**Background**

A regional airport authority cleans its terminal halls at night and between flights, and can't fill the shifts. It will tender for driverless floor scrubbers that sweep the edges, scrub and dry stone and vinyl floors while passengers are about. The maker is a sheet-metal and welding shop.

**Goals**

- Scrub a path at least 650 mm wide and dry it in the same pass. Sweep at least 900 mm, reaching past the bodywork to the skirting.
- Carry 120 litres of cleaning solution.
- Work four hours per charge on 36 V, at a mean draw of 1,600 W.
- Travel at 1.2 m/s or more, and climb an 8 % ramp with the tank full.
- Stop before it reaches a person. If it touches one at creeping speed, stop with a push below 100 N.
- Never drive off a stair.
- Without power, be movable by two people.
- Need no tools for daily care: filling, emptying, rinsing, and taking off the scrubbing brushes and the drying unit. The dirty tank must empty completely.

**Constraints**

- Fit a lift car 1.5 m deep with a door 1.2 m wide. Stand no higher than 1.7 m, and turn round in a corridor 2.5 m wide.
- Weigh no more than 600 kg with solution.
- Covers and doors take a 300 N push from someone leaning on them.
- Indoor use at 5 to 40 °C, on wet floors with detergent. Safety to IEC 63327.
- 200 machines a year. The tender ceiling is 45,000 euros, so parts and labour should stay below 25,000.
- Tooling for the whole machine may cost 80,000 euros. Two fitters assemble it.

---

**What the halls ask for**

I assume 380 kg dry, so 500 kg with solution. On the 8 % ramp the slope takes 500 × 9.81 × 0.08 = 392 N and rolling, at 2 %, another 98 N. Four hours at 1,600 W is 6.4 kWh. A 36 V, 200 Ah lithium iron phosphate pack holds 7.2 kWh.

**Fitting brushes between wheels**

One disc for even 650 mm is 650 long as well, and the wheelbase is only 730, part of it taken by the front wheel. Two counter-rotating 374 mm discs side by side scrub 750 in little more than half that length. Two 380 mm side brushes in the nose sweep 1,010.

Between the side brushes 250 mm remain at the floor. Two 250 mm castors can't swivel there, but one steered wheel can. It turns ±80°, which puts the turning centre 730 / tan 80° = 129 mm from the middle of the rear axle. The bumper's corner then sweeps a radius of 1.09 m.

A drying blade behind the rear wheels would add over 100 mm of length, and the tyres would run through the water. I put it between discs and rear wheels, so the tyres roll on dried floor. The price is a short arm with only ±15° of swing.

**Driving, steering and holding**

Each rear wheel has a 750 W gearmotor giving 90 N·m. The ramp needs 490 × 0.17 / 2 = 42 N·m. At 75 rpm a 340 mm tyre runs 1.34 m/s. The 8 N·m spring brake acts through 30:1, so the hub's key sees 240 N·m. That is 16 kN on about 126 mm² of keyway flank, or 127 MPa, so the hub is cast in ductile iron. Hand levers under the rear hem latch the brakes open for pushing. Let go on the ramp, the machine would then roll off with 392 − 98 = 294 N. The levers must close the brakes when released; how to hold them while pushing has to be worked out, for they end 90 mm above the floor.

Turning the front wheel on the spot at its rated 300 kg takes about 2,943 × 0.8 × 0.02 = 47 N·m. A 100 W servo gearmotor through an 18:72 gear pair gives 55. The fork's stem runs in two sealed 6206 bearings.

**A deck that rests on its bristles**

Four 200 mm links carry the 6 mm aluminium deck and keep it level. The actuator's foot pin lies in a 30 mm slot, so at work the deck rests by its own weight, about 35 kg. Each disc then needs some 172 × 0.35 × 0.15 = 9 N·m, and its motor gives 24. For lifting, 1,500 N on a 100 mm lever gives 750 N at the links' ends, against 343 for the deck and about 30 for the side brushes. The side brushes hang on the same links, 50 mm from the pivots, so they rise 25 mm when the deck rises 100, without an actuator of their own.

**A squeegee that lets go**

The blades are curved, and the rear one spans about 870. A goose-neck arm passes over the deck between the motors and swings on a 25 mm kingpin. Its actuator pin also floats in a slot. As the arm rises, an acetal vee centres it clear of the tyres.

Two star knobs clamp the blade carrier in slots open to the rear. Hand-tight, each clamps about 1.56 kN over two sliding faces, so a snagged carrier slips out at 4 × 0.15 × 1,560 = 940 N. A straight pull reaches the kingpin at the arm's root, 170 mm below the nose plate, and bends it to 160 N·m / 1,525 mm³ = 105 MPa. A snag at one end of the blade is to be tested. The same knobs make removal tool-free. The discs come off by hand too, since magnets hold them.

**Two tanks, one under vacuum**

Injection moulds for tanks and hood of this size would use up the tooling money. Welded steel tanks would have corners that hold dirt. Rotomoulded HDPE needs cheap moulds and gives round corners, and it asks for generous radii and thick, even walls: 8 mm for solution, 10 mm for dirty water.

The vacuum motor draws 18 kPa. On a 470 × 561 wall that is 4.7 kN, so five welded HDPE tubes prop the tank. Only one, 650 long, props that wall. Hinged, it buckles at about 1.3 kN, less when warm, so its share must be worked out and the tube perhaps widened. The tank's floor falls 3° to the rear, where the drain and an 80 mm clean-out lie flush with it.

**A frame for saw, laser and brake**

At 200 a year the frame is sawn box tube and laser-cut plate. Two 40 × 60 × 3 rails share about 4,905 × 0.73 / 8 = 448 N·m, or 25 MPa each. Drives bolt to 8 mm S355 side plates, and the steering bolts to an 8 mm S355 nose plate. The covers are 2 mm steel with rolled corners. Their 11 mm holes float on M6 screws, so weld distortion doesn't reach the gaps.

**Seeing, touching and stopping**

From 1.34 m/s, braking at 1.5 m/s² takes 0.60 m, and reaction about 0.1 m. The scanner field is 0.9 m. Down the 8 % ramp only 1.5 − 0.78 = 0.72 m/s² remains and takes 1.25 m, so a lower speed must be set there. Two scanners look through slots at height 350. A third scans at about 170, for someone lying down. Six floor sensors watch for edges; the front pair looks 860 ahead of the front wheel.

The bumper swings back 30 mm. Two springs, each pressed 14 mm at 8 N/mm, act 36 mm from the pivot: 224 × 36 / 135 = 60 N to start it and about 90 N at the end, less what the bumper's weight helps. The lidar stands above the roof for a clear view all round.

**Bought parts, cables and hoses**

Motors, actuators, battery, tyres, brushes, sensors, pumps, lids and hinges are bought. The battery sits low over the rear axle. The electronics sit in a lidded box in the nose, reached with the hood open. Looms run under the platform and pass up through edged openings. The hood's loom has a loop at the hinge, and the deck's leads hang slack. Suction and drain hoses have a 38 mm bore.

**Building and serving it**

Two fitters work upward from the welded, painted frame. They fit lift shaft, steering, bumper and squeegee arm first, then tanks, battery and drives. The deck is built on a bench and pinned to its links. Electronics, covers, hood and turret follow, and rear wheels, brushes and squeegee come last. For service the hood tilts 70° on gas springs and two side doors open.

**Check against the brief**

- Scrubbing 750 mm (at least 650), sweeping 1,010 mm (at least 900): met. The brushes reach about 50 mm past the bumper. The outer 130 mm each side is swept but not scrubbed, and 2 mm between the discs relies on bristle spread.
- Drying: met on width when running straight, where the blade overlaps the scrubbed path by about 59 mm each side. Tight turns are to be tested, given the short swing.
- Solution: about 120 litres, but only filled nearly to the rim; to be measured. The dirty tank's float shuts at an estimated 114. After that, water would stay on the floor to slip on, so at 105 the tank's level sensor makes the controller board stop the pump and shut the water valve. The 9 litres between are about 32 mm of level, twice the 15 mm that the ramp makes between sensor and float. At the pump's full 4 l/min, 105 litres last 26 minutes, so a four-hour shift needs stops to empty and refill, or a mean of 0.44 l/min.
- Four hours: 7.2 / 1.6 = 4.5 h, met at the stated draw with a new pack; the draw is to be tested. Aged to 80 %, the pack lasts 3.6 h; four need 8 kWh when new.
- Speed 1.34 m/s against 1.2: met. Ramp: met on torque, 42 of 90 N·m; wet grip to be tested.
- Length about 1.35 m (limit 1.5), width 1.01 m over the brushes (1.2), height 1.54 m (1.7), turning circle 2.17 m (2.5): met.
- Mass 500 kg of 600: met on the estimate, to be weighed. Tipping, worst with the hood open and the dirty tank full, is to be tested.
- People: bumper push about 90 N at most from ahead, but staying below 100 N isn't shown: the machine takes 22 of the 23 mm left after the switches trip, so the bumper needs more travel. Stopping distances are to be tested, and down the ramp the target is missed until a lower speed is set there. In reverse the target is missed: the rear has no bumper or safety scanner, so reverse is only held to 0.15 m/s. It is missed in tight turns too, where nose and flanks move sideways, the bumper doesn't give and the scanners can't see along the flanks. Past some 35° of steering, where the inner rear wheel runs less than half as fast as the outer one, the safety relay must hold the bumper's corners, which swing fastest, to 0.15 m/s; the model lacks this rule. The tightest half turn then takes π × 1.09 / 0.15 = 23 s. Wider turns have no such limit yet: just short of 35°, with the outer wheel at 1.34 m/s, the nose still moves sideways at 1.34 × 0.98 / 1.40 = 0.94 m/s. How fast they may be driven with people beside the flanks is to be worked out. The tail still needs a safety scanner, and tail, flanks and bumper ends need pressure-sensitive edges that keep the push below 100 N. To be worked out are edges that give more than the 22 mm in which the machine stops from 0.15 m/s, their way past doors, wheels and drain hose, and their wiring, since the relay has at most one of its twelve inputs free. Scanner and edges must fit the 150 mm left in the lift car and, at the sides, stay within the brushes' reach.
- Stairs, IEC 63327, and 5 to 40 °C on wet floors: to be tested.
- Pushing by hand: missed while the brake levers latch, since the machine can roll off on a ramp. The front wheel has no trail and keeps its last angle, so it also needs a way to be turned by hand. The push that two people need is to be tested.
- Daily care without tools: met. Full draining isn't shown: the floor's last 75 mm are level and may have to fall too. Side brushes and blade rubbers need a key. There is no hopper, so larger litter must be picked up first.
- 300 N on covers: the cover tabs hold, with about 96 of S235's 235 MPa where one meets the platform's edge. The door posts, the sheet between the tabs and the hood are to be tested.
- Cost and tooling: not costed; parts and labour against 25,000 euros, tooling against 80,000 and two fitters' hours for 200 a year have to be worked out. Rotomoulded tanks and hood, the tube frame, rolled covers and the shared brush lift serve them.

The model below has no tail scanner, no pressure-sensitive edges and no self-closing brake levers yet. I won't release it before the tail, the flanks, the bumper, the speed in turns and down ramps, the brake levers and the hand steering are put right.

design.py (build123d, millimetres) builds the pieces and their assembly, and ends with product, the parts list, where each made piece names the folder of its shop programs. Its other words: bodies: what moves as one, the first standing still; joins: how the copies of a body hold; joints: a tree, each at 0 in the pose drawn; stops: copies that meet at the end of a range; loops: pins that close a linkage; couples: gears, screws, belts and cables; rolls: how it runs on the floor; springs: their two ends; cables: drawn only; order: each copy with the way it comes from, and how far; show: about six seconds of the product at work; along: threaded on before the wire is fixed; carries: the load of its use; yearly: how many are made in a year; spec: the ratings, loads, sizes and flows of such a product; drives: what moves each axis; tools: tool points with their payload. Part 1 of 6:

FILE: design.py
import math
import re
from functools import cache

from build123d import *

# Driverless scrubber-dryer on three wheels. The nose is at -x, its left side at -y.

X, Y, Z = Vector(1, 0, 0), Vector(0, 1, 0), Vector(0, 0, 1)
SIDES = (-1, 1)  # left, right
LOW = (Align.CENTER, Align.CENTER, Align.MIN)
CUT = Mode.SUBTRACT
CLEAR = {3: 3.4, 4: 4.5, 5: 5.5, 6: 6.6, 8: 9, 10: 11, 12: 13}  # ISO 273 clearance holes
PITCH = {3: 0.5, 4: 0.7, 5: 0.8, 6: 1, 8: 1.25, 10: 1.5, 12: 1.75, 16: 2, 22: 1.5}
PANEL_THREAD, PANEL_HOLE = 22, 22.3  # IEC 60947-5-1 panel devices
KEY_NOTCH, LOCK_FLATS, LOCK_PEGS, PEG_D = (3.2, 24.1), 20, 52, 5  # against turning: the notch of IEC 60947-5-1, the flats of a quarter-turn latch, and the pegs of a T-handle
CLINCH_HOLE, STANDOFF_HOLE, LIMITER_D = 5.4, 4.2, 9  # M4 clinch nut, M3 standoff, M6 compression limiter
BUSH_OVER, RUBBER_OVER = 0.08, 0.8  # how much a plastic bush and a rubber grommet are wider than their holes

# Skin
HALF_L, HALF_W, CORNER, ROOF = 600, 390, 140, 1200
CORNER_X, CORNER_Y = HALF_L - CORNER, HALF_W - CORNER
SHOULDER_Z, SHOULDER_R, SHOULDER_LEAN, ROOF_EDGE_R, HOOD_WALL = 1040, 520, 34, 55, 5
WAVE_FRONT, WAVE_REAR = (-330, 612), (420, 787)  # ends of the S in the hood's lower edge
COVER_T, GAP, SEAM_X, SEAM_Z, NOSE_HEM, TAIL_HEM, ARCH_R = 2, 3, 70, 550, 245, 122, 186
DOOR_X, DOOR_TOP, DOOR_HEM, DOOR_KNEE = -340, 405, 105, -180
DOOR_HINGE_Z, LOCK_X, LOCK_Z, CAM_L, CAM_W, CAM_T, CAM_DEEP = (167, 355), -300, 358, 42, 16, 2, 16.2
SLOT_Z, SLOT_H, SLOT_Y, SLOT_WRAP = 350, 28, 35, 50  # scanner slots, which run so many degrees round the corners
BAND_Z, BAND_T, BAND_TAPER, BAND_END, LED_Z = 578, 3, -400, -120, 592
TURRET_L, TURRET_W, TURRET_H, TURRET_LEAN, TURRET_R, TURRET_WALL, GASKET_GAP, GASKET_T = 460, 440, 160, 19, 25, 3.1, 4, 6
POST_D, POST_H, POST_FLANGE, POST_FOOT, POST_TOP, LIDAR_H, CAP_D, CAP_H = 84, 80, 104, 5, 6, 84, 136, 16
ANTENNA_X, CAMERA_Z, LAMP_Z, SONAR_Z = 440, 940, 275, 468
BUMPER_X, BUMPER_Z, BUMPER_D, BUMPER_WALL, BUMPER_Y, BUMPER_R, BUMPER_BEND, BUMPER_END = -680, 140, 28, 2, 305, 100, 65, 105
BUMPER_PIVOT, BUMPER_SWING, SWITCH_Z, SWITCH_L, SWITCH_THREAD = Vector(-556, 0, 275), 12, 225, 36, (12, 1)  # the bumper gives 30 mm, and uncovers two switches
SPRING_X, SPRING_Z, SPRING_D, SPRING_WIRE, SPRING_COILS, SPRING_FREE = -520, 252, 20, 2.5, 8, 62  # 8 N/mm each: the bumper moves at 50 N
CLIFF_AT, CLIFF_DIP, CLIFF_T, CLIFF_SCREWS = (-545, 384), 27, 14, 20  # two floor sensors look through the scanner slots, 860 ahead of the front wheel
CORNER_AT, CORNER_SPLAY, CORNER_DIP = ((-520, 386), (505, 156)), 45, 45  # four more look out past the tyres' track, through the slots' ends and under the rear hem
WING_FOOT, WING_L, WING_H, WING_T, WING_SEAT = 24, 46, 30, 4, 30  # their brackets
LOW_SCANNER_AT, HAT_T, HAT_X, HAT_Y, HAT_SCREWS = (-595, 212), 3, (-606, -594, -570), (32, 55, 85), (-582, 72)  # it scans at 170: over the bumper, under the top of a lying body
LAMP_DIP, WEDGE_D, WEDGE_T, WEDGE_NIB, LAMP_HOLE = 15, 36, 7.5, (30, 3.2), 24  # the blue spot falls 1000 ahead of the nose

# Frame
RAIL_W, RAIL_H, TUBE_WALL, TUBE_R, RAIL_Y, RAIL_FRONT, RAIL_REAR = 40, 60, 3, 5, 265, -535, 570
FRAME_Z, PLATFORM_T, PLATE_T, LUG_T, TAB_T, TAB_W, TAB_H, TAB_HOLE = 530, 4, 8, 6, 6, 40, 50, 36
FLOOR_Z = FRAME_Z + PLATFORM_T
TONGUE_W, COVER_HOLE, COVER_WASHER = 16, 11, (18, 1.6)
INNER_Y, OUTER_Y = RAIL_Y - RAIL_W / 2, RAIL_Y + RAIL_W / 2
PLATE_Y = OUTER_Y + PLATE_T  # outer face of side plates and cheeks
EDGE_X, EDGE_Y = HALF_L - COVER_T - TAB_T, HALF_W - COVER_T - TAB_T
CROSS_X = (-405, -150, 550)
NOSE_Z, NOSE_REAR, WEB_Y, TRAY_Z, TRAY_X = 300, -385, 110, 250, 195
NOSE_TOP, TRAY_TOP = NOSE_Z + PLATE_T, TRAY_Z + PLATFORM_T
OUTRIGGER_H, OUTRIGGER_L, OUTRIGGER_HOLE = 30, 61, 26
DOOR_POST_X, DOOR_POST_W, DOOR_POST_Z, POST_STAY, POST_SCREW_Z = 87, 30, 140, (97, 258), 290

# Running gear
AXLE_X, WHEEL_D, WHEEL_W, RIM_D = 290, 340, 80, 220
AXLE_Z, HUB_Y, HUB_L, HUB_BORE, HUB_NOSE, HUB_WEB, RIM_Z = WHEEL_D / 2, 305, 49, 30, 56, (24, 34), 5
DRIVE_OFFSET, DRIVE_BOLTS, DRIVE_SPIGOT = 120, 84, 64
BRAKE_IN, RELEASE_PIVOT, RELEASE_L, RELEASE_DIP, RELEASE_SWING = 225, 40, 220, 21, 8  # the brakes' hand levers end under the rear hem
STEER_X, FRONT_D, FRONT_W, FRONT_AXLE, FORK_GAP, FORK_T, FORK_L, CROWN_D, CROWN_Z, STEER_RANGE = -440, 250, 60, 25, 80, 10, 86, 134, 260, 80
MODULE, GEAR_TEETH, PINION_TEETH, GEAR_W, BACKLASH, GEAR_BORE, GEAR_SCREWS = 2, 72, 18, 16, 0.15, 40, (60, 34)
GEAR_Z, PINION_X = CROWN_Z + FORK_T, STEER_X - MODULE * (GEAR_TEETH + PINION_TEETH) / 2
BEARING_BORE, BEARING_D, BEARING_W, BEARING_Z, BEARING_FIT = 30, 62, 16, (297, 362), 0.01  # ISO 15, size 6206
HEAD_D, HEAD_FLANGE, HEAD_Z, HEAD_TOP, HEAD_NECK, STEM_TOP = 80, 120, 290, 396, 54, 384
SMALL_MOTOR_D, SMALL_MOTOR_L, SMALL_SPIGOT, SMALL_PCD, SMALL_SHAFT, SMALL_SHOULDER, SMALL_HUB_L = 80, 150, 42, 64, 14, 10, 28
GUARD_R, GUARD_LOBE, GUARD_Z, GUARD_T, GUARD_EAR = 80, 27, (257, 294), 2.5, 88
SHAFT_WASHER, DISC_WASHER = (5.5, 22, 4), (9, 30, 5)  # bore, outside, thickness
KEYS = {14: (5, 2.3), 20: (6, 2.8), 30: (8, 3.3)}  # DIN 6885: width, and depth in the hub, by shaft

# Side brushes
SWEEP_X, SWEEP_Y, SWEEP_D, SWEEP_PLATE_D, SWEEP_MOTOR_Z, SWEEP_MOTOR_L = -460, 315, 380, 250, 137, 115
SWEEP_HUB_Z = SWEEP_MOTOR_Z - SMALL_SHOULDER - SMALL_HUB_L
HANGER_T, HANGER_W, HANGER_FOOT, HANGER_SCREWS, HANGER_SCREW_Z = 5, 90, 50, 50, 205
SWEEP_UP, SWEEP_DOWN, WASHER_T = 5, 20, 1.6  # the hanger's slots set the bristles on the floor, and follow their wear

# Brush deck
DISC_X, DISC_Y, DISC_D, DISC_BLOCK, DISC_TOP, DISC_HUB_D, DISC_HUB_L, DISC_SHAFT, DISC_PIN_R = -95, 188, 374, 20, 58, 110, 28, 20, 40
DECK_Z, DECK_T, DECK_R, DECK_LIFT, DECK_SPIGOT, NOZZLE_R = 90, 6, 192, 100, 60, 95
DECK_TOP = DECK_Z + DECK_T
RIM_T, SKIRT_T, STRAP_T, SKIRT_ARC, SKIRT_MID, SKIRT_SCREW_Z, SKIRT_SCREW_ANGLES = 8, 3, 2, 75, 130, 78, (-66, -22, 22, 66)
LINK_L, LINK_W, LINK_X, LINK_Z, LINK_PLAY, PIVOT_D, PIVOT_L, BUSH_D = 200, 32, -350, (228, 328), 1.5, 12, 10, 14
LINK_Y = OUTER_Y - LINK_PLAY  # outer face of a link
TOWER_Y = LINK_Y - PLATE_T - LINK_PLAY
LINK_DROP = math.degrees(math.asin(DECK_LIFT / 2 / LINK_L))
TOWER_X = LINK_X + LINK_L * math.cos(math.radians(LINK_DROP))
TOWER_Z = [z - DECK_LIFT / 2 for z in LINK_Z]
CARRIER_REACH, HANGER_WEB = 50, TOWER_Y - PLATE_T - SWEEP_Y  # the side brushes ride on the deck's links, and rise 25 with the deck
CARRIER_X, CARRIER_Z = LINK_X + (TOWER_X - LINK_X) * CARRIER_REACH / LINK_L, [z - DECK_LIFT / 2 * CARRIER_REACH / LINK_L for z in LINK_Z]
SHAFT_D, SHAFT_SPIGOT, LEVER_L, LEVER_Y, FORK_PLAY = 30, 24, 100, 90, 1
RAM_SHUT, RAM_STROKE, RAM_EYE, RAM_PIN = 170, 60, 20, 10
DECK_RAM_OUT, DECK_FLOAT = 10, 30  # at work the actuator is shut and its pin free in a slot: the deck rests on its brushes, and can fall 20 and rise 40
LEVER_TIP = Vector(LINK_X, LEVER_Y, LINK_Z[1]) + (Z * LEVER_L).rotate(Axis.Y, LINK_DROP)
DECK_RAM_FOOT = LEVER_TIP + X * (RAM_SHUT + DECK_RAM_OUT)

# Squeegee
KING_X, KING_D, KING_BUSH, SWIVEL_W, SWIVEL_Z, SWIVEL_H, SWIVEL_PLAY, SWING = -270, 25, 28, 40, 165, 133, 0.25, 15
ARM_ROOT, ARM_EYE, ARM_RAM_FOOT = Vector(KING_X, 0, 130), Vector(-25, 0, 245), Vector(-215, 0, 335)
SWIVEL_TIE, SWIVEL_TIE_L, SWIVEL_TIE_SLOPE = Vector(KING_X + 39, 0, 283), 56, 60
ARM_Y, ARM_Z, ARM_H, ARM_TIES = SWIVEL_W / 2 + LUG_T + 1.5, 220, 40, (-150, 60)
ARM_PULL, ARM_PUSH, ARM_FLOAT = 26, 6, 20  # the stroke that lifts the blades 65; at work the pin is free in a slot, and they can fall 14 and rise 33
ROLL_X, ROLL_L, ROLL_H, ROLL_PLAY, ROLL_SCREWS, PITCH_SLOT = 160, 2 * ARM_Y - 3, 30, 1, 28, 3  # the beam rolls 2 degrees each way, and its pitch is set 3 degrees each way
CENTRING_X, CENTRING_Z, CENTRING_H, CENTRING_EAR = 93, 265, 40, 40
VEE_TOP, VEE_SLOPE, VEE_Y, VEE_T, VEE_PROUD, VEE_SCREWS = 309, 24, 155, 10, 5, ((65, 319), (130, 292))
BEAM_Z, BEAM_T, WALL_T, WALL_Z, BLADE_T, BLADE_SCREW_Z, STRAP_H = 38, 8, 5, 18, 4, 28, 16
BEAM_TOP = BEAM_Z + BEAM_T
FOOT_TOP = BEAM_TOP + LUG_T
ROLL_Z, ROLL_RANGE = FOOT_TOP + ROLL_PLAY + ROLL_H / 2, math.degrees(math.asin(ROLL_PLAY / ARM_Y))
FRONT_WALL_R, FRONT_WALL_ARC = 471, 61.5  # about the kingpin
REAR_WALL_R, REAR_WALL_ARC, REAR_WALL_X = 459, 68, -215  # the blade spans 870, behind brushes of 750
BLADE_SCREW_ANGLES, REAR_BLADE_ANGLES = range(-56, 57, 14), range(-64, 65, 16)
STUB_X, STUB_D, STUB_WALL, STUB_H, CUFF_L, KNOB_R, KNOB_ANGLE, FOOT_W = 225, 38, 1.5, 32, 28, 489, 29, 44
ROLLER_D, ROLLER_W, ROLLER_R, ROLLER_ANGLE, GUIDE_X, GUIDE_Y, GUIDE_Z = 56, 19, 490, 66.5, 292, 90, 33
GUIDE_LUG, BEAM_TAIL, GATE_W, GATE_H = (-40, 23), GUIDE_X - 20, 36, 16  # the gate in the front blade lets swept litter through to the hose and the basket
GUIDE_HOLES = [(14 * k, -3 * k) for k in (-1, 0, 1)]  # the guide wheels let the blades bend by 8, 5 or 2

# Tanks and supply
TANK_W, TANK_H, TANK_R, TANK_RIBS, TANK_BOLT_Y, TANK_BOLT_IN = 650, 561, 60, (150, 265, 380), 225, 60
SOLUTION_X, RECOVERY_X, MOUTH_X, MOUTH_D, MOUTH_SCREW_R = (-400, -15), (0, 470), (-205, 195), 212, 114
FLOOR_RIB_X, RIB_DEEP, TANK_EDGE_R, RING_GASKET_T, RING_GAP = -185, 14, 14, 3, 2.5
FALL, FALL_END, FALL_RIB_Y, FALL_RIB_END, BEARER_X, BEARER_Y = 3, 395, 70, 320, (20, 280), (32, 180)  # the recovery tank's floor falls to its drain, and its ribs run with the fall
TANK_TOP = FLOOR_Z + TANK_H
TANK_WALLS, TIE_UPRIGHT, TIE_LONG, TIE_ACROSS = {SOLUTION_X: 8, RECOVERY_X: 10}, (262, 135), (85, 322), (200, 207)
DRAIN_Z, DRAIN_BORE, DRAIN_CLIP_Z, DRAIN_STAND, DRAIN_HOLE, INSERT_D = 572, 30, (1020, 1010), (62, 32), 68, 20  # solution, recovery
DRAIN_Y, DRAIN_CLIP_Y, DRAIN_DROP, DRAIN_CUFF_L = -52, 224, 50, 110  # the dirty hose hangs in a loop, and its mouth stands 60 over the highest water
DRAIN_MOUTH_Z, PORT_DEEP, INSERT_L, TANK_FOOT_L = TANK_TOP + 45, TANK_EDGE_R + 1, 23, 40  # the solution hose ends above the filler's rim
SILL_Z = FLOOR_Z + TANK_WALLS[RECOVERY_X]  # the bores of the dirty drain and the clean-out lie flush with the floor
CLEAN_Y, CLEAN_BORE, CLEAN_D, CLEAN_THREAD, CLEAN_PITCH, NECK_D, NECK_L, CLEAN_HOLE = 42, 80, 90, 16, 3, 96, 150, 100
VACUUM_PAD_Z, VACUUM_GAP, VACUUM_EARS, VACUUM_EAR_T, BASKET_D, BASKET_H, BASKET_WALL = FRAME_Z - PLATE_T, 7, 120, 5, 186, 100, 2
VACUUM_Z = VACUUM_PAD_Z - VACUUM_GAP
PIPE_D, PIPE_WALL, INLET_PIPE, INLET_Z, AIR_PIPE, AIR_Z = 40, 3, (135, 0), (495, 1060), (98, 140), (VACUUM_Z - 12, 1016)  # the air pipe slides in the motor's mouth
PLUMBING_Y, PORT_DROP = -348, 85
PLUMBING = {"dosing": (-335, 40), "strainer": (-235, 30), "pump": (-110, 36), "valve": (0, 24)}  # x, screw pitch
OUTLET, OUTLET_BORE = (PLUMBING["strainer"][0], -60), 10
LEVEL_AT = ((MOUTH_X[0], -200), (345, -210))  # the beams stay 90 clear of stays and walls, down to the floor
HOLDER, HOLDER_W, HOLDER_H = (-478, -285), 120, 80
BATTERY_L, BATTERY_W, BATTERY_H, BATTERY_BOLTS = 390, 480, 228, (330, 300)
BATTERY_X = TRAY_X + BATTERY_L / 2
BATTERY_PORTS, BATTERY_PORT_Z, BATTERY_PORT_L = {"plus": 215, "minus": -155, "charge": -110, "management": -70}, 176, 14
FUSE_AT, FUSE_SIZE, ISOLATOR_AT, ISOLATOR_SIZE = (20, 340), (100, 40, 36), (-60, 345), (68, 68, 40)  # both face the right door
SIDE_FRONT, SUPPLY_FRONT, SUPPLY_Z, SUPPLY_Y, SUPPLY_WAY_Z = 90, -100, 285, OUTER_Y + PLATFORM_T, 430

# Electronics
BOX_FRONT, BOX_BACK, BOX_W, BOX_H, BOX_T, BOX_LIP, LID_T, BUFFER_H, UNIT_FOOT = -570, -412, 400, 366, 3, 28, 1.5, 15, 10
BOX_Z, PANEL_X = FLOOR_Z + BUFFER_H, BOX_BACK - BOX_T
LID_GAP, LID_GASKET_T, LID_GASKET_W, LID_PAST, EAVES, EAVES_DROP = 2, 3, 12, 2, 10, 12  # foam seals the lid's sides, and a roof sheds spilt water past them and the vents
LID_LIFT, VENT_W, GRILLE_PITCH, GRILLE_SLOTS = 70, 6, 9, 8  # with its roof the lid rises clear of the front cover, and then comes off forward
FAN_Z, FAN_W, FAN_T, FAN_FLANGE, FAN_BORE, FAN_HUB, FAN_SCREWS, FAN_HOLE = BOX_Z + 105, 80, 25, 4, 76.4, 35, 71.5, 4.3  # the standard 80 mm fan frame
LOOM_X, LOOM_L, LOOM_WAYS, TRIM_T = -496, 112, ((-140, 44), (140, 44), (0, 150)), 2  # ways: y, clear width
TAIL_HOLE, TAIL_GROMMET_D, DOSE_HOLE, GROMMET_D = (505, 105), 48, (-400, PLUMBING_Y), 14
BOARD_AT, BOARD_L, BOARD_W, BOARD_T, BOARD_HOLES, STANDOFF_L = (-105, 845), 160, 100, 1.6, (150, 90), 10
UNITS = {  # y, z, width, height, depth
    "computer": (105, 845, 170, 110, 55), "traction": (-130, 725, 120, 90, 45), "brush": (0, 725, 120, 90, 45), "vacuum": (130, 725, 120, 90, 45),
    "fuses": (-140, 628, 90, 80, 30), "contactor": (-42, 623, 55, 70, 50), "relay": (15, 623, 50, 110, 50), "24 V": (85, 628, 55, 80, 30), "12 V": (155, 628, 55, 80, 30)}
SOCKET_PITCH, SOCKET_W, SOCKET_DEEP, PLUG_PITCH, PLUG_Y, HUB_SIZE, HUB_SCREWS, HUB_EAR = 15, 12, 4, 18, 38, (96, 60, 30), 106, 5
PLUGS = {name: (PLUG_PITCH * (k % 8 - 3.5), PLUG_Y * SIDES[k // 8]) for k, name in enumerate((
    "computer", "12 V", "24 V", "stop", "deck lift", "squeegee lift", "pump", "valve", "rear sonars", "front sonars", "levels", "lamp", "band", "battery", "dosing", "drives"))}
SCANNER_AT, SCREEN_UP = (-560, 235), 76

# Hood frame
HINGE_R, HINGE_T, HINGE_L, HINGE_REACH, HINGE_HOLE, HINGE_Y, HOOD_OPEN, HINGE_SCREW_Y = 7, 3, 80, 38, 26, 170, 70, (-26, 0, 26)
HINGE_Z = WAVE_REAR[1] - 1
HOOP, HOOP_R, HOOP_Y, HOOP_BEND, HOOP_END, PAD_T = 25, 4, 368, 122, 215, 10
HOOP_X, HOOP_Z, BEAM_X = HALF_L - HOOD_WALL - PAD_T - HOOP / 2, HINGE_Z + HINGE_HOLE, HALF_L - COVER_T - PAD_T - RAIL_W / 2
SPINE_X, SPINE_Y, SPINE_BEND, SPINE_END = HOOP_X, 110, 280, -80
ROOF_PLATE_Z = ROOF - HOOD_WALL - LUG_T
STRUT_FOOT, STRUT_EYE, STRUT_Y, STRUT_L, STRUT_STROKE, STRUT_PIN = Vector(470, 0, 558), Vector(242, 0, HOOP_Z), 340, 585, 250, 8
STAY_W, STAY_T, STAY_SLOT = 22, 4, STRUT_PIN + 0.4
STAY_Y, HOOD_AXIS = HOOP_Y - HOOP / 2 - 0.5 - STAY_T / 2, Axis((HALF_L + HINGE_R, 0, HINGE_Z), Y)
HOOD_LOCK_X, HOOD_LOCK_Z, KEEPER_REACH, KEEPER_PLAY = -400, 665, 36, 2
MAST_T, MAST_W, MAST_TOP, MAST_KNEE, MAST_FOOT, MAST_SCREWS, CABLE_HOLE = 3, 120, 65, 115, 155, (80, 280), 24
TURRET_TOP = ROOF + TURRET_H


# Places

def at(point, way=Z, along=None):
    """A place whose z points along way."""
    way = Vector(way)
    return Location(Plane(point, x_dir=along or (Y if abs(way.normalized().X) > 0.9 else X - way * (way.X / way.length ** 2)), z_dir=way))


def polar(r, angle, x=0, y=0):
    return x + r * math.cos(math.radians(angle)), y + r * math.sin(math.radians(angle))


def ring(r, count, z=0, way=Z, start=0):
    return [at((*polar(r, start + 360 * k / count), z), way) for k in range(count)]


def grid(dx, dy, z=0, way=Z, x=0, y=0):
    return [at((x + i * dx / 2, y + j * dy / 2, z), way) for i in SIDES for j in SIDES]


def radial(r, angles, z, out=1):
    return [at((*polar(r, a), z), Vector(*polar(out, a)), Z) for a in angles]


def on(places, seats):
    return [place * seat for place in places for seat in seats]


def lifted(seats, by):
    return [seat * Pos(0, 0, by) for seat in seats]


def turned_over(seats, depth):
    return [seat * at((0, 0, -depth), -Z) for seat in seats]


def way_of(seat):
    return seat.z_axis.direction


FRONT_TABS = [*[at((-HALF_L + COVER_T, s * 150, z), -X, -Z) for z in (FLOOR_Z, NOSE_Z + PLATFORM_T) for s in SIDES], *[at((x, s * (HALF_W - COVER_T), FLOOR_Z), Y * s, -Z) for s in SIDES for x in (-400, 30)]]
REAR_TABS = [*[at((HALF_L - COVER_T, s * 150, z), X, -Z) for z in (FLOOR_Z, TRAY_TOP) for s in SIDES], *[at((x, s * (HALF_W - COVER_T), FLOOR_Z), Y * s, -Z) for s in SIDES for x in (150, 420)]]
WAIST_TABS = [at((x, s * (HALF_W - COVER_T), FRAME_Z), Y * s, Z) for s in SIDES for x in (200, 360)]
FRONT_RIGGERS = [at((NOSE_REAR - TAB_T, s * (HALF_W - COVER_T), LOCK_Z), Y * s, X) for s in SIDES]
TABS = FRONT_TABS + REAR_TABS + WAIST_TABS
FRONT_SCREWS = on(FRONT_TABS, [Pos(TAB_HOLE, 0, COVER_T)]) + on(FRONT_RIGGERS, [Pos(OUTRIGGER_HOLE, 0, COVER_T)])
REAR_SCREWS = on(REAR_TABS, [Pos(TAB_HOLE, 0, COVER_T)]) + [at((DOOR_POST_X, s * HALF_W, POST_SCREW_Z), Y * s) for s in SIDES]
WAIST_SCREWS = on(WAIST_TABS, [Pos(TAB_HOLE, 0, COVER_T)])
DOOR_HINGE_R, DOOR_HINGE_L, DOOR_HINGE_REACH, DOOR_HINGE_HOLE = 5, 44, 23, 15
DOOR_HINGES = [at((SEAM_X, s * HALF_W, z), Y * s, X) for s in SIDES for z in DOOR_HINGE_Z]
POST_HOLES, DOOR_HOLES = (on(DOOR_HINGES, [Pos(s * DOOR_HINGE_HOLE, y, 0) for y in (-12, 12)]) for s in (1, -1))
HOOD_HINGES = [at((HALF_L, s * HINGE_Y, HINGE_Z), X, -Z) for s in SIDES]
BEAM_HOLES, HOOP_HOLES = (on(HOOD_HINGES, [Pos(s * HINGE_HOLE, y, 0) for y in HINGE_SCREW_Y]) for s in (1, -1))
LOCKS = [at((LOCK_X, s * HALF_W, LOCK_Z), Y * s, -X) for s in SIDES]
HOOD_LOCK = at((HOOD_LOCK_X, HALF_W, HOOD_LOCK_Z), Y, -X)
FRONT_SONARS = [at((-430, -HALF_W, SONAR_Z), -Y), *[at((-HALF_L, y, SONAR_Z), -X) for y in (-210, -70, 70, 210)], at((-430, HALF_W, SONAR_Z), Y)]
REAR_SONARS = [at((400, -HALF_W, SONAR_Z), -Y), *[at((HALF_L, y, 170), X) for y in (-210, -70, 70, 210)], at((400, HALF_W, SONAR_Z), Y)]
SHOULDER_FOOT = SHOULDER_Z - SHOULDER_R * math.tan(math.radians(SHOULDER_LEAN / 2))
CAMERA_WAY, HOOD_CLIP_WAY = ((X * s).rotate(Axis.Y, -s * math.degrees(math.asin((z - SHOULDER_FOOT) / SHOULDER_R))) for s, z in zip(SIDES, (CAMERA_Z, DRAIN_CLIP_Z[1])))
HOOD_CAMERA = at(Vector(SHOULDER_R - HALF_L, 0, SHOULDER_FOOT) + CAMERA_WAY * SHOULDER_R, CAMERA_WAY, Y)
HOOD_CLIP = at(Vector(HALF_L - SHOULDER_R, DRAIN_CLIP_Y, SHOULDER_FOOT) + HOOD_CLIP_WAY * SHOULDER_R, HOOD_CLIP_WAY, HOOD_CLIP_WAY.cross(Y))
LAMP_WAY_IN, LOW_CAMERA, REAR_CAMERA = at((-HALF_L, 0, LAMP_Z), -X), at((-HALF_L, 0, 500), -X), at((HALF_L, 0, 700), X)
LAMP_WAY, LAMP_GRIP = (-X).rotate(Axis.Y, -LAMP_DIP), 2 * WEDGE_T + COVER_T / math.cos(math.radians(LAMP_DIP))
LAMP = at(Vector(COVER_T / 2 - HALF_L, 0, LAMP_Z) + LAMP_WAY * LAMP_GRIP / 2, LAMP_WAY, Y)
WEDGES = [at(LAMP.position - LAMP_WAY * deep, X * s, Z * s) for s, deep in zip(SIDES, (WEDGE_T, LAMP_GRIP - WEDGE_T))]  # outside, inside
STOP_BUTTONS = [at((HALF_L, s * 160, 690), X) for s in SIDES]
KEY_SWITCH, CHARGE_SOCKET, SOUNDER = (at((HALF_L, y, z), X) for y, z in ((110, 620), (BATTERY_PORTS["charge"], 620), (0, 650)))
ANTENNAS = [at((s * ANTENNA_X, 0, ROOF)) for s in SIDES]
SCREEN_WAY = X.rotate(Axis.Y, -TURRET_LEAN)
SCREEN = at(Vector(TURRET_L / 2, 0, ROOF) + Z.rotate(Axis.Y, -TURRET_LEAN) * SCREEN_UP, SCREEN_WAY, Y)
SCREEN_SCREWS = on([SCREEN], grid(75, 75, -TURRET_WALL, -Z))  # VESA 75
MAST_SEATS = grid(*MAST_SCREWS, ROOF + MAST_T)
POST_SEATS, LIDAR_SEATS = ring(47, 4, POST_FOOT, start=45), ring(25, 3, POST_H - POST_TOP, -Z)
DRIVES = [at((AXLE_X, s * OUTER_Y, AXLE_Z), Y * s, X) for s in SIDES]
WHEELS = [at((AXLE_X, s * HUB_Y, AXLE_Z), Y * s, X) for s in SIDES]
BRAKES = [at((AXLE_X + DRIVE_OFFSET, s * (OUTER_Y - BRAKE_IN), AXLE_Z), Y * s, X.rotate(Axis.Y, RELEASE_DIP)) for s in SIDES]
DRIVE_SEATS = grid(DRIVE_BOLTS, DRIVE_BOLTS, PLATE_T)
STEER, PINION_TURN = Pos(STEER_X, 0, 0), Rot(0, 0, 180 / PINION_TEETH)
STEER_MOTOR, PINION = Pos(PINION_X, 0, NOSE_TOP), Pos(PINION_X, 0, GEAR_Z) * PINION_TURN
HEAD_SEATS, SENSOR_SEATS, GEAR_SEATS = ring(50, 4, NOSE_TOP, start=45), ring(34, 3, HEAD_TOP), grid(*GEAR_SCREWS, CROWN_Z, -Z)
GUARD_SEATS = [at((STEER_X, s * GUARD_EAR, NOSE_Z - PLATE_T), -Z) for s in SIDES]
SMALL_SEATS = ring(SMALL_PCD / 2, 4, 0, -Z, 45)
SWEEPS = [at((SWEEP_X, s * SWEEP_Y, 0), Z, X * s) for s in SIDES]
HANGER_SEATS = [at((s * HANGER_SCREWS / 2, HANGER_WEB - HANGER_T, HANGER_SCREW_Z), -Y) for s in SIDES]
SWEEP_SEATS = ring(30, 3, -6, -Z, 60)
BUMPER_PIVOTS = [at(BUMPER_PIVOT + Y * s * LINK_Y, Y * s) for s in SIDES]
SWITCHES = [at((BUMPER_PIVOT.X, s * OUTER_Y, SWITCH_Z), Y * s) for s in SIDES]
SPRINGS = [at((SPRING_X, s * (LINK_Y - PLATE_T / 2), SPRING_Z)) for s in SIDES]
SPRING_TOPS = [at((SPRING_X, seat.position.Y, NOSE_Z), -Z) for seat in SPRINGS]
CLIFFS = [at((CLIFF_AT[0], s * (WEB_Y + LUG_T / 2), CLIFF_AT[1]), Y * s, (-X).rotate(Axis.Y, -CLIFF_DIP)) for s in SIDES]
WINGS = [at((x, s * PLATE_Y, z), Z * s * end, X * end) for end, (x, z) in zip(SIDES, CORNER_AT) for s in SIDES]
WING_WAY = X.rotate(Axis.Z, CORNER_SPLAY)
WING_FACE = at(WING_WAY * WING_SEAT + Z.cross(WING_WAY) * WING_T, Z.cross(WING_WAY), WING_WAY)
CLIFFS += [wing * WING_FACE * Rot(0, 0, CORNER_DIP * way_of(wing).Z) for wing in WINGS]
CLIFF_SEATS = [at((0, s * CLIFF_SCREWS / 2, CLIFF_T)) for s in SIDES]
DISCS = [Pos(DISC_X, s * DISC_Y, 0) for s in SIDES]
DECK_MOTOR_SEATS = ring(63, 4, DECK_Z, -Z, 45)
DISC_PINS, DISC_MAGNETS = ring(DISC_PIN_R, 3, start=60), ring(DISC_PIN_R, 3)
SKIRTS = [disc * Rot(0, 0, s * SKIRT_MID) for s, disc in zip(SIDES, DISCS)]
SKIRT_SEATS = radial(DECK_R + SKIRT_T + STRAP_T, SKIRT_SCREW_ANGLES, SKIRT_SCREW_Z)
TOWERS = [at((TOWER_X, s * TOWER_Y, DECK_TOP), Z, X * s) for s in SIDES]
TOWER_SEATS = [at((s * 15, 38, PLATE_T)) for s in SIDES]
NOZZLES = [at((DISC_X + NOZZLE_R, s * DISC_Y, DECK_TOP), Z, Y * -s) for s in SIDES]
FRAME_PIVOTS = [at((LINK_X, s * LINK_Y, z), Y * s) for s in SIDES for z in LINK_Z]
DECK_PIVOTS = [at((TOWER_X, s * TOWER_Y, z), Y * s) for s in SIDES for z in TOWER_Z]
CARRIER_PIVOTS = [at((CARRIER_X, s * TOWER_Y, z), Y * s) for s in SIDES for z in CARRIER_Z]
PIVOTS = FRAME_PIVOTS + DECK_PIVOTS + CARRIER_PIVOTS + BUMPER_PIVOTS
PIVOT_NUTS = turned_over(FRAME_PIVOTS[::2] + DECK_PIVOTS + CARRIER_PIVOTS + BUMPER_PIVOTS, PLATE_T)
ARM_RAM_WAY, ARM_RAM_OUT = (ARM_EYE - ARM_RAM_FOOT).normalized(), (ARM_EYE - ARM_RAM_FOOT).length - RAM_SHUT
DECK_RAM, ARM_RAM = at(DECK_RAM_FOOT, -X, Z), at(ARM_RAM_FOOT, ARM_RAM_WAY, Y.cross(ARM_RAM_WAY))
KING, REAR_WALL = Pos(KING_X, 0, 0), Pos(REAR_WALL_X, 0, 0)
FRONT_BLADE_SEATS = radial(FRONT_WALL_R - BLADE_T - STRAP_T, BLADE_SCREW_ANGLES, BLADE_SCREW_Z, -1)
REAR_BLADE_SEATS = radial(REAR_WALL_R + WALL_T + BLADE_T + STRAP_T, REAR_BLADE_ANGLES, BLADE_SCREW_Z)
KNOBS = [at((*polar(KNOB_R, s * KNOB_ANGLE, KING_X), FOOT_TOP)) for s in SIDES]
ROLL = at((ROLL_X, 0, ROLL_Z))
ROLL_SEATS = [at((i * ROLL_SCREWS / 2, s * ARM_Y, 0), Y * s) for s in SIDES for i in SIDES]
CENTRING_SEATS = [at((CENTRING_X + CENTRING_EAR - 12, s * PLATE_Y, CENTRING_Z + z), Y * s) for s in SIDES for z in (10, CENTRING_H - 10)]
VEE_SEATS = [at((CENTRING_X - VEE_T, s * y, z), -X) for s in SIDES for y, z in VEE_SCREWS]
ROLLERS = [*[at((*polar(ROLLER_R, s * ROLLER_ANGLE, KING_X), BEAM_Z), -Z) for s in SIDES], *[at((GUIDE_X, s * GUIDE_Y, GUIDE_Z), Y * s) for s in SIDES]]
TANK_SEATS = [grid(x1 - x0 - 2 * TANK_BOLT_IN, 2 * TANK_BOLT_Y, FLOOR_Z, -Z, (x0 + x1) / 2) for x0, x1 in (SOLUTION_X, RECOVERY_X)]
MOUTHS = [Pos(x, 0, TANK_TOP) for x in MOUTH_X]
RINGS, MOUTH_SEATS = lifted(MOUTHS, RING_GAP), ring(MOUTH_SCREW_R, 6, 5, start=30)
DRAINS = [at((SOLUTION_X[0], 234, DRAIN_Z), -X, Z), at((RECOVERY_X[1], DRAIN_Y, SILL_Z + DRAIN_BORE / 2), X, -Z)]  # the solution's hose stands under the hood, the dirty one behind it
DRAIN_CLIPS = [DRAINS[0] * Pos(DRAIN_CLIP_Z[0] - DRAIN_Z, 0, 0), HOOD_CLIP]
DRAIN_CUFF = HOOD_CLIP * at((-DRAIN_CUFF_L / 2, 0, DRAIN_STAND[1]), X)
TIES = {  # the ends of the recovery tank's stays, and their lengths
    "upright": ([at((TIE_UPRIGHT[0], s * TIE_UPRIGHT[1], TANK_TOP)) for s in SIDES], TANK_H),
    "long": ([at((RECOVERY_X[1], s * TIE_LONG[0], FLOOR_Z + TIE_LONG[1]), X) for s in SIDES], RECOVERY_X[1] - RECOVERY_X[0]),
    "cross": ([at((TIE_ACROSS[0], TANK_W / 2, FLOOR_Z + TIE_ACROSS[1]), Y)], TANK_W)}
CLEAN_OUT = at((RECOVERY_X[1], CLEAN_Y, SILL_Z + CLEAN_BORE / 2), X)
DRAIN_WAY_OUT, CLEAN_WAY_OUT = lifted([DRAINS[1], CLEAN_OUT], HALF_L - RECOVERY_X[1])
LEVELS = [at((*p, TANK_TOP)) for p in LEVEL_AT]
VACUUM_SEATS = grid(VACUUM_EARS, VACUUM_EARS, VACUUM_PAD_Z, -Z, *AIR_PIPE)
HUNG = {name: at((x, PLUMBING_Y, FRAME_Z), -Z, X) for name, (x, _) in PLUMBING.items()}
PLUMBING_SEATS = [at((x + s * pitch / 2, PLUMBING_Y, FLOOR_Z)) for x, pitch in PLUMBING.values() for s in SIDES]
BATTERY_SEATS = grid(*BATTERY_BOLTS, TRAY_Z, -Z, BATTERY_X)
SUPPLY = [at((x, SUPPLY_Y, z), Y, Z) for x, z in (FUSE_AT, ISOLATOR_AT)]
SUPPLY_SEATS, SUPPLY_WAY = on(SUPPLY, [at((s * 20, 0, -PLATFORM_T), -Z) for s in SIDES]), at((FUSE_AT[0], SUPPLY_Y, SUPPLY_WAY_Z), Y)
BUFFERS = grid(112, 360, FLOOR_Z, Z, (BOX_FRONT + BOX_BACK) / 2)
PANEL = {name: at((PANEL_X, y, z), -X, -Y) for name, (y, z, *_) in UNITS.items()}
UNIT_SEATS = [PANEL[name] * Pos(s * (w / 2 - 10), 0, UNIT_FOOT) for name, (_, _, w, _, _) in UNITS.items() for s in SIDES]
BOARD = at((BOX_BACK - STANDOFF_L, *BOARD_AT), -X, -Y)
BOARD_SEATS = on([BOARD], grid(*BOARD_HOLES, BOARD_T))
ROOF_HUB = at((0, -60, ROOF_PLATE_Z), -Z, X)
HUB_SEATS = [ROOF_HUB * Pos(s * HUB_SCREWS / 2, 0, HUB_EAR) for s in SIDES]
LID_SEATS = [at((BOX_FRONT - LID_T, s * 150, z), -X) for s in SIDES for z in (BOX_Z + 18, BOX_Z + BOX_H - 18)]
FAN = at((BOX_FRONT, 0, FAN_Z), X)
FAN_SEATS = on([FAN], grid(FAN_SCREWS, FAN_SCREWS, -LID_T, -Z))
SCANNERS = [Pos(SCANNER_AT[0], s * SCANNER_AT[1], NOSE_TOP) for s in SIDES]
SCANNER_SEATS = on(SCANNERS, [at((0, s * 20, -PLATE_T), -Z) for s in SIDES])
LOW_SCANNER = at((LOW_SCANNER_AT[0], 0, LOW_SCANNER_AT[1]), -Z, X)
LOW_SCANNER_SEATS = [LOW_SCANNER * at((0, s * 20, -HAT_T), -Z) for s in SIDES]
HAT_SEATS = [at((HAT_SCREWS[0], s * HAT_SCREWS[1], NOSE_Z - HAT_T), -Z) for s in SIDES]
STRUT_WAY, STRUT_SHUT = (STRUT_FOOT - STRUT_EYE).normalized(), (STRUT_FOOT - STRUT_EYE).length
STRUT_OPEN = (Vertex(*STRUT_EYE).rotate(HOOD_AXIS, HOOD_OPEN).center() - STRUT_FOOT).length
STRUT_PINS = [at(p + Y * s * (HOOP_Y + HOOP / 2), Y * s) for s in SIDES for p in (STRUT_FOOT, STRUT_EYE)]
STRUT_GRIP, ARM_GRIP, RAM_GRIP, SWIVEL_GRIP = HOOP_Y + HOOP / 2 - STRUT_Y + 5.5, 2 * (ARM_Y + LUG_T) + 0.6, RAM_EYE + FORK_PLAY + 2 * LUG_T + 0.5, SWIVEL_W + 2 * LUG_T + 0.5
GROOVES = {8: (6, 0.7), 10: (8, 1), 12: (9, 1.1)}  # DIN 6799: groove and clip thickness, by pin
LEVER_PIN, FLOAT_PIN = at(LEVER_TIP - Y * (RAM_GRIP - 0.5) / 2, -Y), at(DECK_RAM_FOOT - Y * (SWIVEL_W / 2 + LUG_T), -Y)
ROLL_PIN = ROLL * at((-ARM_Y - LUG_T, 0, 0), -X, -Z)
ROOT_PIN, EYE_PIN, SWIVEL_PIN = at(ARM_ROOT - Y * (ARM_Y + LUG_T), -Y), at(ARM_EYE - Y * (ARM_Y + LUG_T), -Y), at(ARM_RAM_FOOT - Y * (SWIVEL_W / 2 + LUG_T), -Y)


# Features

def outline(corners, plane=Plane.XY):
    """A sketch through corners (u, v) or (u, v, radius)."""
    ends = []
    for before, corner, after in zip([corners[-1], *corners], corners, [*corners[1:], corners[0]]):
        p = Vector(*corner[:2])
        if len(corner) == 2:
            ends.append([p])
            continue
        a, b = ((Vector(*q[:2]) - p).normalized() for q in (before, after))
        half = math.radians(a.get_angle(b)) / 2
        leg = corner[2] / math.tan(half)
        ends.append([p + a * leg, p + (a + b).normalized() * corner[2] * (1 / math.sin(half) - 1), p + b * leg])
    with BuildSketch(plane) as sketch:
        with BuildLine():
            for here, there in zip(ends, [*ends[1:], ends[0]]):
                if len(here) == 3:
                    ThreePointArc(*here)
                if (there[0] - here[-1]).length > 1e-6:
                    Line(here[-1], there[0])
        make_face()
    return sketch.sketch


def beside(corners, t):
    """The open line that runs t to the left of corners, with radii to match."""
    points, shifted = [Vector(*c[:2]) for c in corners], []
    ways = [(b - a).normalized() for a, b in zip(points, points[1:])]
    for corner, p, a, b in zip(corners, points, [ways[0], *ways], [*ways, ways[-1]]):
        q = p + Z.cross(a + b) * (t / (1 + a.dot(b)))
        shifted.append((q.X, q.Y, *[r - math.copysign(t, a.cross(b).Z) for r in corner[2:]]))
    return shifted


def bent(corners, t):
    """The section of a sheet of thickness t that lies to the left of corners."""
    return [*corners, *beside(corners, t)[::-1]]


def plate(corners, t, plane=Plane.XY, mode=Mode.ADD):
    extrude(outline(corners, plane), amount=t, dir=plane.z_dir, mode=mode)


def upright(corners, t, y=0, mode=Mode.ADD):
    """A plate with corners (x, z), whose middle is at y."""
    plate(corners, t, Plane.XZ.offset(-y - t / 2), mode)


def window(u0, u1, v0, v1, r):
    return [(u0, v0, r), (u1, v0, r), (u1, v1, r), (u0, v1, r)]


def turn(corners, angle=360, start=0, mode=Mode.ADD):
    """A body of revolution about z through corners (r, z)."""
    revolve(outline(corners, Plane.XZ.rotated((0, 0, start))), Axis.Z, angle, mode=mode)


def rod(point, way, d, length, mode=Mode.ADD):
    with Locations(at(point, way)):
        Cylinder(d / 2, length, align=LOW, mode=mode)


def disc(d, z0, z1, mode=Mode.ADD):
    rod((0, 0, z0), Z, d, z1 - z0, mode)


def block(x0, x1, y0, y1, z0, z1, r=0, mode=Mode.ADD):
    plate([c if r else c[:2] for c in window(x0, x1, y0, y1, r)], z1 - z0, Plane.XY.offset(z0), mode)


def pierce(seats, d, depth):
    """Holes that go depth into the work under each seat."""
    with Locations(*lifted(seats, -depth)):
        Cylinder(d / 2, depth + 0.5, align=LOW, mode=CUT)


def through(points, d, way=Z, depth=60):
    pierce([at(Vector(*p) + way * depth, way) for p in points], d, 2 * depth)


def across(points, d):
    """Holes along y at points (x, z)."""
    through([(x, 0, z) for x, z in points], d, Y, 400)


def slot(x, z, length, width, way):
    """A slot along y, whose ends' centres are (x, z) and length further along way."""
    with BuildSketch(Plane(Vector(x, 0, z) + way * length / 2, x_dir=way, z_dir=Y)) as sketch:
        SlotCenterToCenter(length, width)
    extrude(sketch.sketch, amount=400, both=True, mode=CUT)


def tongues(tabs, t):
    """Tongues on a plate's edge, which the cover tabs are set on for welding."""
    with Locations(*[at((*p, 0), Z, way_of(tab)) * Pos(-TAB_T / 2 - 0.5, 0, 0) for tab, p in zip(tabs, plan(tabs))]):
        Box(TAB_T, TONGUE_W, t, align=LOW)


def tap_hole(seats, d, thread, depth):
    """Blind threads, drilled deeper to the drill's point."""
    core = (d - PITCH[d]) / 2
    pierce(seats, d, thread)
    pierce(seats, 2 * core, depth)
    with Locations(*turned_over(seats, depth)):
        Cone(core, 0, 0.6 * core, align=LOW, mode=CUT)


def hexagon(flats, z0, z1, mode=Mode.ADD):
    plate([polar(flats / math.sqrt(3), 60 * k) for k in range(6)], z1 - z0, Plane.XY.offset(z0), mode)


def groove(d, width, z):
    turn([(d / 2, z), (d, z), (d, z + width), (d / 2, z + width)], mode=CUT)


def keyway(bore, z0, z1):
    width, depth = KEYS[bore]
    block(0, bore / 2 + depth, -width / 2, width / 2, z0 - 1, z1 + 1, mode=CUT)


def box_tube(w, h, length, plane, r=TUBE_R):
    plate(window(-w / 2, w / 2, -h / 2, h / 2, r), length, plane)
    plate(window(TUBE_WALL - w / 2, w / 2 - TUBE_WALL, TUBE_WALL - h / 2, h / 2 - TUBE_WALL, r - TUBE_WALL), length, plane, CUT)


def band(r, t, z0, z1, arc):
    """A strip rolled to the inner radius r, arc degrees to each side of +x."""
    turn([(r, z0), (r + t, z0), (r + t, z1), (r, z1)], 2 * arc, -arc)


def round_box(side, dx, dy, x=0):
    """A body whose side (r, z) runs round the four corner axes at x +- dx, +- dy."""
    z0, z1 = side[0][1], side[-1][1]
    face = outline([*side, (0, z1)][:len(side) + (side[-1][0] > 0)], Plane.XZ).face()
    with BuildPart() as body:
        block(x - dx, x + dx, -dy, dy, z0, z1)
        for k, (i, j) in enumerate(((1, 1), (-1, 1), (-1, -1), (1, -1))):
            section = Pos(x + i * dx, j * dy) * Rot(0, 0, 90 * k) * face
            revolve(section, Axis((x + i * dx, j * dy, 0), Z), 90)
            extrude(section, amount=2 * (dx if k % 2 else dy), dir=(-Y).rotate(Axis.Z, 90 * k))
    return body.part


def skin(out, t, z0=0, z1=800):
    """A wall of thickness t all round the body, its outer face so far out from the skin."""
    for o, mode in ((out, Mode.ADD), (out - t, CUT)):
        block(-HALF_L - o, HALF_L + o, -HALF_W - o, HALF_W + o, z0, z1, CORNER + o, mode)


def wave(drop):
    """The corners of the hood's lower edge, lowered by drop: two like arcs."""
    (x0, z0), (x1, z1) = WAVE_FRONT, WAVE_REAR
    leg = WAVE_R * math.tan(WAVE_ANGLE / 2)
    return [(-HALF_L - 50, z0 - drop), (x0 + leg, z0 - drop, WAVE_R), (x1 - leg, z1 - drop, WAVE_R), (HALF_L + 50, z1 - drop)]


WAVE_ANGLE = 2 * math.atan2(WAVE_REAR[1] - WAVE_FRONT[1], WAVE_REAR[0] - WAVE_FRONT[0])
WAVE_R = (WAVE_REAR[0] - WAVE_FRONT[0]) / 2 / math.sin(WAVE_ANGLE)


def trim(corners, mode=CUT):
    """Cuts right across the body, by corners (x, z)."""
    upright(corners, 2 * HALF_W + 100, mode=mode)


def keep_under_wave(drop):
    trim([*wave(drop), (HALF_L + 50, 0), (-HALF_L - 50, 0)], Mode.INTERSECT)


def gear_teeth(teeth):
    """Involute teeth of 20 degrees, one of them on +x."""
    pitch, pressure = MODULE * teeth / 2, math.radians(20)
    base, root, tip = pitch * math.cos(pressure), pitch - 1.25 * MODULE, pitch + MODULE
    involute = lambda r: math.tan(a := math.acos(min(base / r, 1))) - a
    half = lambda r: math.degrees((math.pi * MODULE / 2 - BACKLASH) / (2 * pitch) + involute(pitch) - involute(r))
    radii = [max(base, root) + (tip - max(base, root)) * k / 4 for k in range(5)]
    with BuildSketch() as sketch:
        with BuildLine():
            for k in range(teeth):
                a, step = 360 * k / teeth, 360 / teeth
                for s in SIDES:
                    Spline(*[polar(r, a + s * half(r)) for r in radii])
                    if base > root:
                        Line(polar(root, a + s * half(root)), polar(base, a + s * half(base)))
                ThreePointArc(polar(tip, a - half(tip)), polar(tip, a), polar(tip, a + half(tip)))
                ThreePointArc(polar(root, a + half(root)), polar(root, a + step / 2), polar(root, a + step - half(root)))
        make_face()
    return sketch.sketch


# Hood, turret and covers

HOOD_SIDE = [(0, SEAM_Z - 50), (CORNER, SEAM_Z - 50), (CORNER, SHOULDER_Z, SHOULDER_R), (CORNER - (ROOF - SHOULDER_Z) * math.tan(math.radians(SHOULDER_LEAN)), ROOF, ROOF_EDGE_R), (0, ROOF)]


@cache
def hood_body(wall=0):
    return round_box(beside(HOOD_SIDE, wall), CORNER_X, CORNER_Y)


def cut_under_wave(drop):
    trim([*wave(drop), (HALF_L + 50, 0), (-HALF_L - 50, 0)])


LIMITERS = [*HOOP_HOLES, *lifted(MAST_SEATS, -MAST_T), HOOD_CLIP]  # the screws clamp through these sleeves, not through the shell
HOOD_HOLES = [([HOOD_CAMERA, *ANTENNAS, HOOD_LOCK], PANEL_HOLE), (LIMITERS, LIMITER_D), ([at((0, 0, ROOF))], CABLE_HOLE), ([HOOD_LOCK * Pos(s * LOCK_PEGS / 2, 0, 0) for s in SIDES], PEG_D)]


def make_hood():
    with BuildPart() as hood:
        add(hood_body())
        add(hood_body(HOOD_WALL), mode=CUT)
        cut_under_wave(0)
        for seats, d in HOOD_HOLES:
            pierce(seats, d, 2 * HOOD_WALL)
    return hood.part

def turret_body(wall, z0):
    lean = math.radians(TURRET_LEAN)
    inset = wall / math.cos(lean) + z0 * math.tan(lean)
    with BuildPart() as body:
        with BuildSketch(Plane.XY.offset(z0)):
            Rectangle(TURRET_L - 2 * inset, TURRET_W - 2 * inset)
        extrude(amount=TURRET_H - wall - z0, taper=TURRET_LEAN)
        fillet(body.edges().filter_by(lambda e: e.center().Z > z0 + 1), TURRET_R - wall)
    return body.part


TURRET_HOLES = [
    ([*on([Pos(0, 0, TURRET_H - POST_FOOT)], POST_SEATS), *on([Pos(0, 0, -ROOF)], turned_over(SCREEN_SCREWS, TURRET_WALL))], CLEAR[4]),
    ([at((0, 0, TURRET_H)), Pos(0, 0, -ROOF) * SCREEN], CABLE_HOLE)]


def make_turret():
    with BuildPart() as turret:
        add(turret_body(0, GASKET_GAP))
        add(turret_body(TURRET_WALL, 0), mode=CUT)
        for seats, d in TURRET_HOLES:
            pierce(seats, d, 2 * TURRET_WALL)
    return turret.part


def make_turret_gasket():
    with BuildPart() as gasket:
        with BuildSketch():
            RectangleRounded(TURRET_L + 2, TURRET_W + 2, TURRET_R + 1)
            RectangleRounded(TURRET_L - 18, TURRET_W - 18, TURRET_R - 9, mode=CUT)
        extrude(amount=GASKET_T)
    return gasket.part


def make_mast():  # a hat section that carries turret and lidar
    high, r = TURRET_H - TURRET_WALL - MAST_T, MAST_T
    with BuildPart() as mast:
        section = [(-MAST_FOOT, 0), (-MAST_KNEE, 0, r + MAST_T), (-MAST_TOP, high, r), (MAST_TOP, high, r), (MAST_KNEE, 0, r + MAST_T), (MAST_FOOT, 0)]
        plate(bent(section, MAST_T), MAST_W, Plane.YZ.offset(-MAST_W / 2))
        pierce(on([Pos(0, 0, -ROOF)], MAST_SEATS), CLEAR[6], 5)
        pierce(on([Pos(0, 0, TURRET_H - POST_FOOT)], POST_SEATS), CLINCH_HOLE, 10)
        pierce([at((0, 0, TURRET_H))], CABLE_HOLE + 12, 10)
    return mast.part


POST_BORE = POST_D - 14
POST_OUTSIDE = [(POST_FLANGE / 2, 0), (POST_FLANGE / 2, POST_FOOT), (POST_D / 2, POST_FOOT), (POST_D / 2, POST_H - 1), (POST_D / 2 - 1, POST_H)]


def make_lidar_post():
    with BuildPart() as post:
        turn([(0, 0), *POST_OUTSIDE, (0, POST_H)])
        disc(POST_BORE, 0, POST_H - POST_TOP, CUT)
        disc(CABLE_HOLE, 0, POST_H, CUT)
        pierce(POST_SEATS + LIDAR_SEATS, CLEAR[4], POST_TOP + 1)
    return post.part


CAP_OUTSIDE = [(CAP_D / 2 - 1, 0), (CAP_D / 2, 1), (CAP_D / 2, 5), (CAP_D / 2 - 6, 9), (20, CAP_H)]


def make_lidar_cap():
    with BuildPart() as cap:
        turn([(0, 0), *CAP_OUTSIDE, (0, CAP_H)])
        disc(CLEAR[6], 0, CAP_H, CUT)
    return cap.part


LED_SLOTS = [*[at((-HALF_L, y, LED_Z), -X, Y) for y in (-200, -100, 0, 100, 200)], *[at((x, s * HALF_W, LED_Z), Y * s, X) for s in SIDES for x in (-410, -320)]]


def make_front_cover():
    with BuildPart() as cover:
        skin(0, COVER_T)
        keep_under_wave(GAP)
        trim([(-HALF_L - 50, NOSE_HEM), (DOOR_X - GAP, NOSE_HEM), (DOOR_X - GAP, DOOR_TOP + GAP, 13), (SEAM_X - 1, DOOR_TOP + GAP), (SEAM_X - 1, 900), (-HALF_L - 50, 900)], Mode.INTERSECT)
        for s in SIDES:  # scanner slots
            end, far = (polar(r, 180 - s * SLOT_WRAP, -CORNER_X, s * CORNER_Y) for r in (CORNER - 20, 2 * CORNER))
            plate([(-HALF_L - 90, s * SLOT_Y), (-HALF_L + 40, s * SLOT_Y), (-HALF_L + 40, s * CORNER_Y), end, far, (-HALF_L - 90, far[1])], SLOT_H, Plane.XY.offset(SLOT_Z - SLOT_H / 2), CUT)
            pierce([at((-HALF_L, s * SLOT_Y, SLOT_Z), -X), *on([Pos(-CORNER_X, s * CORNER_Y)], radial(CORNER, [180 - s * SLOT_WRAP], SLOT_Z))], SLOT_H, 8)
        for seat in LED_SLOTS:
            plate(window(-40, 40, -5, 5, 5), 10, Plane(seat).offset(-5), CUT)
        for s in SIDES:
            pierce(on([Pos(-CORNER_X, s * CORNER_Y)], radial(CORNER, [180 - s * a for a in range(9, 90, 12)], LED_Z)), 10, 5)
        pierce(FRONT_SCREWS, COVER_HOLE, 5)
        pierce([LOW_CAMERA, *FRONT_SONARS], PANEL_HOLE, 5)
        pierce([LAMP_WAY_IN], LAMP_HOLE, 5)
        with Locations(LAMP_WAY_IN):  # notches for the wedges' nibs
            Box(WEDGE_NIB[0] + 0.4, WEDGE_NIB[1] + 0.8, 10, mode=CUT)
    return cover.part
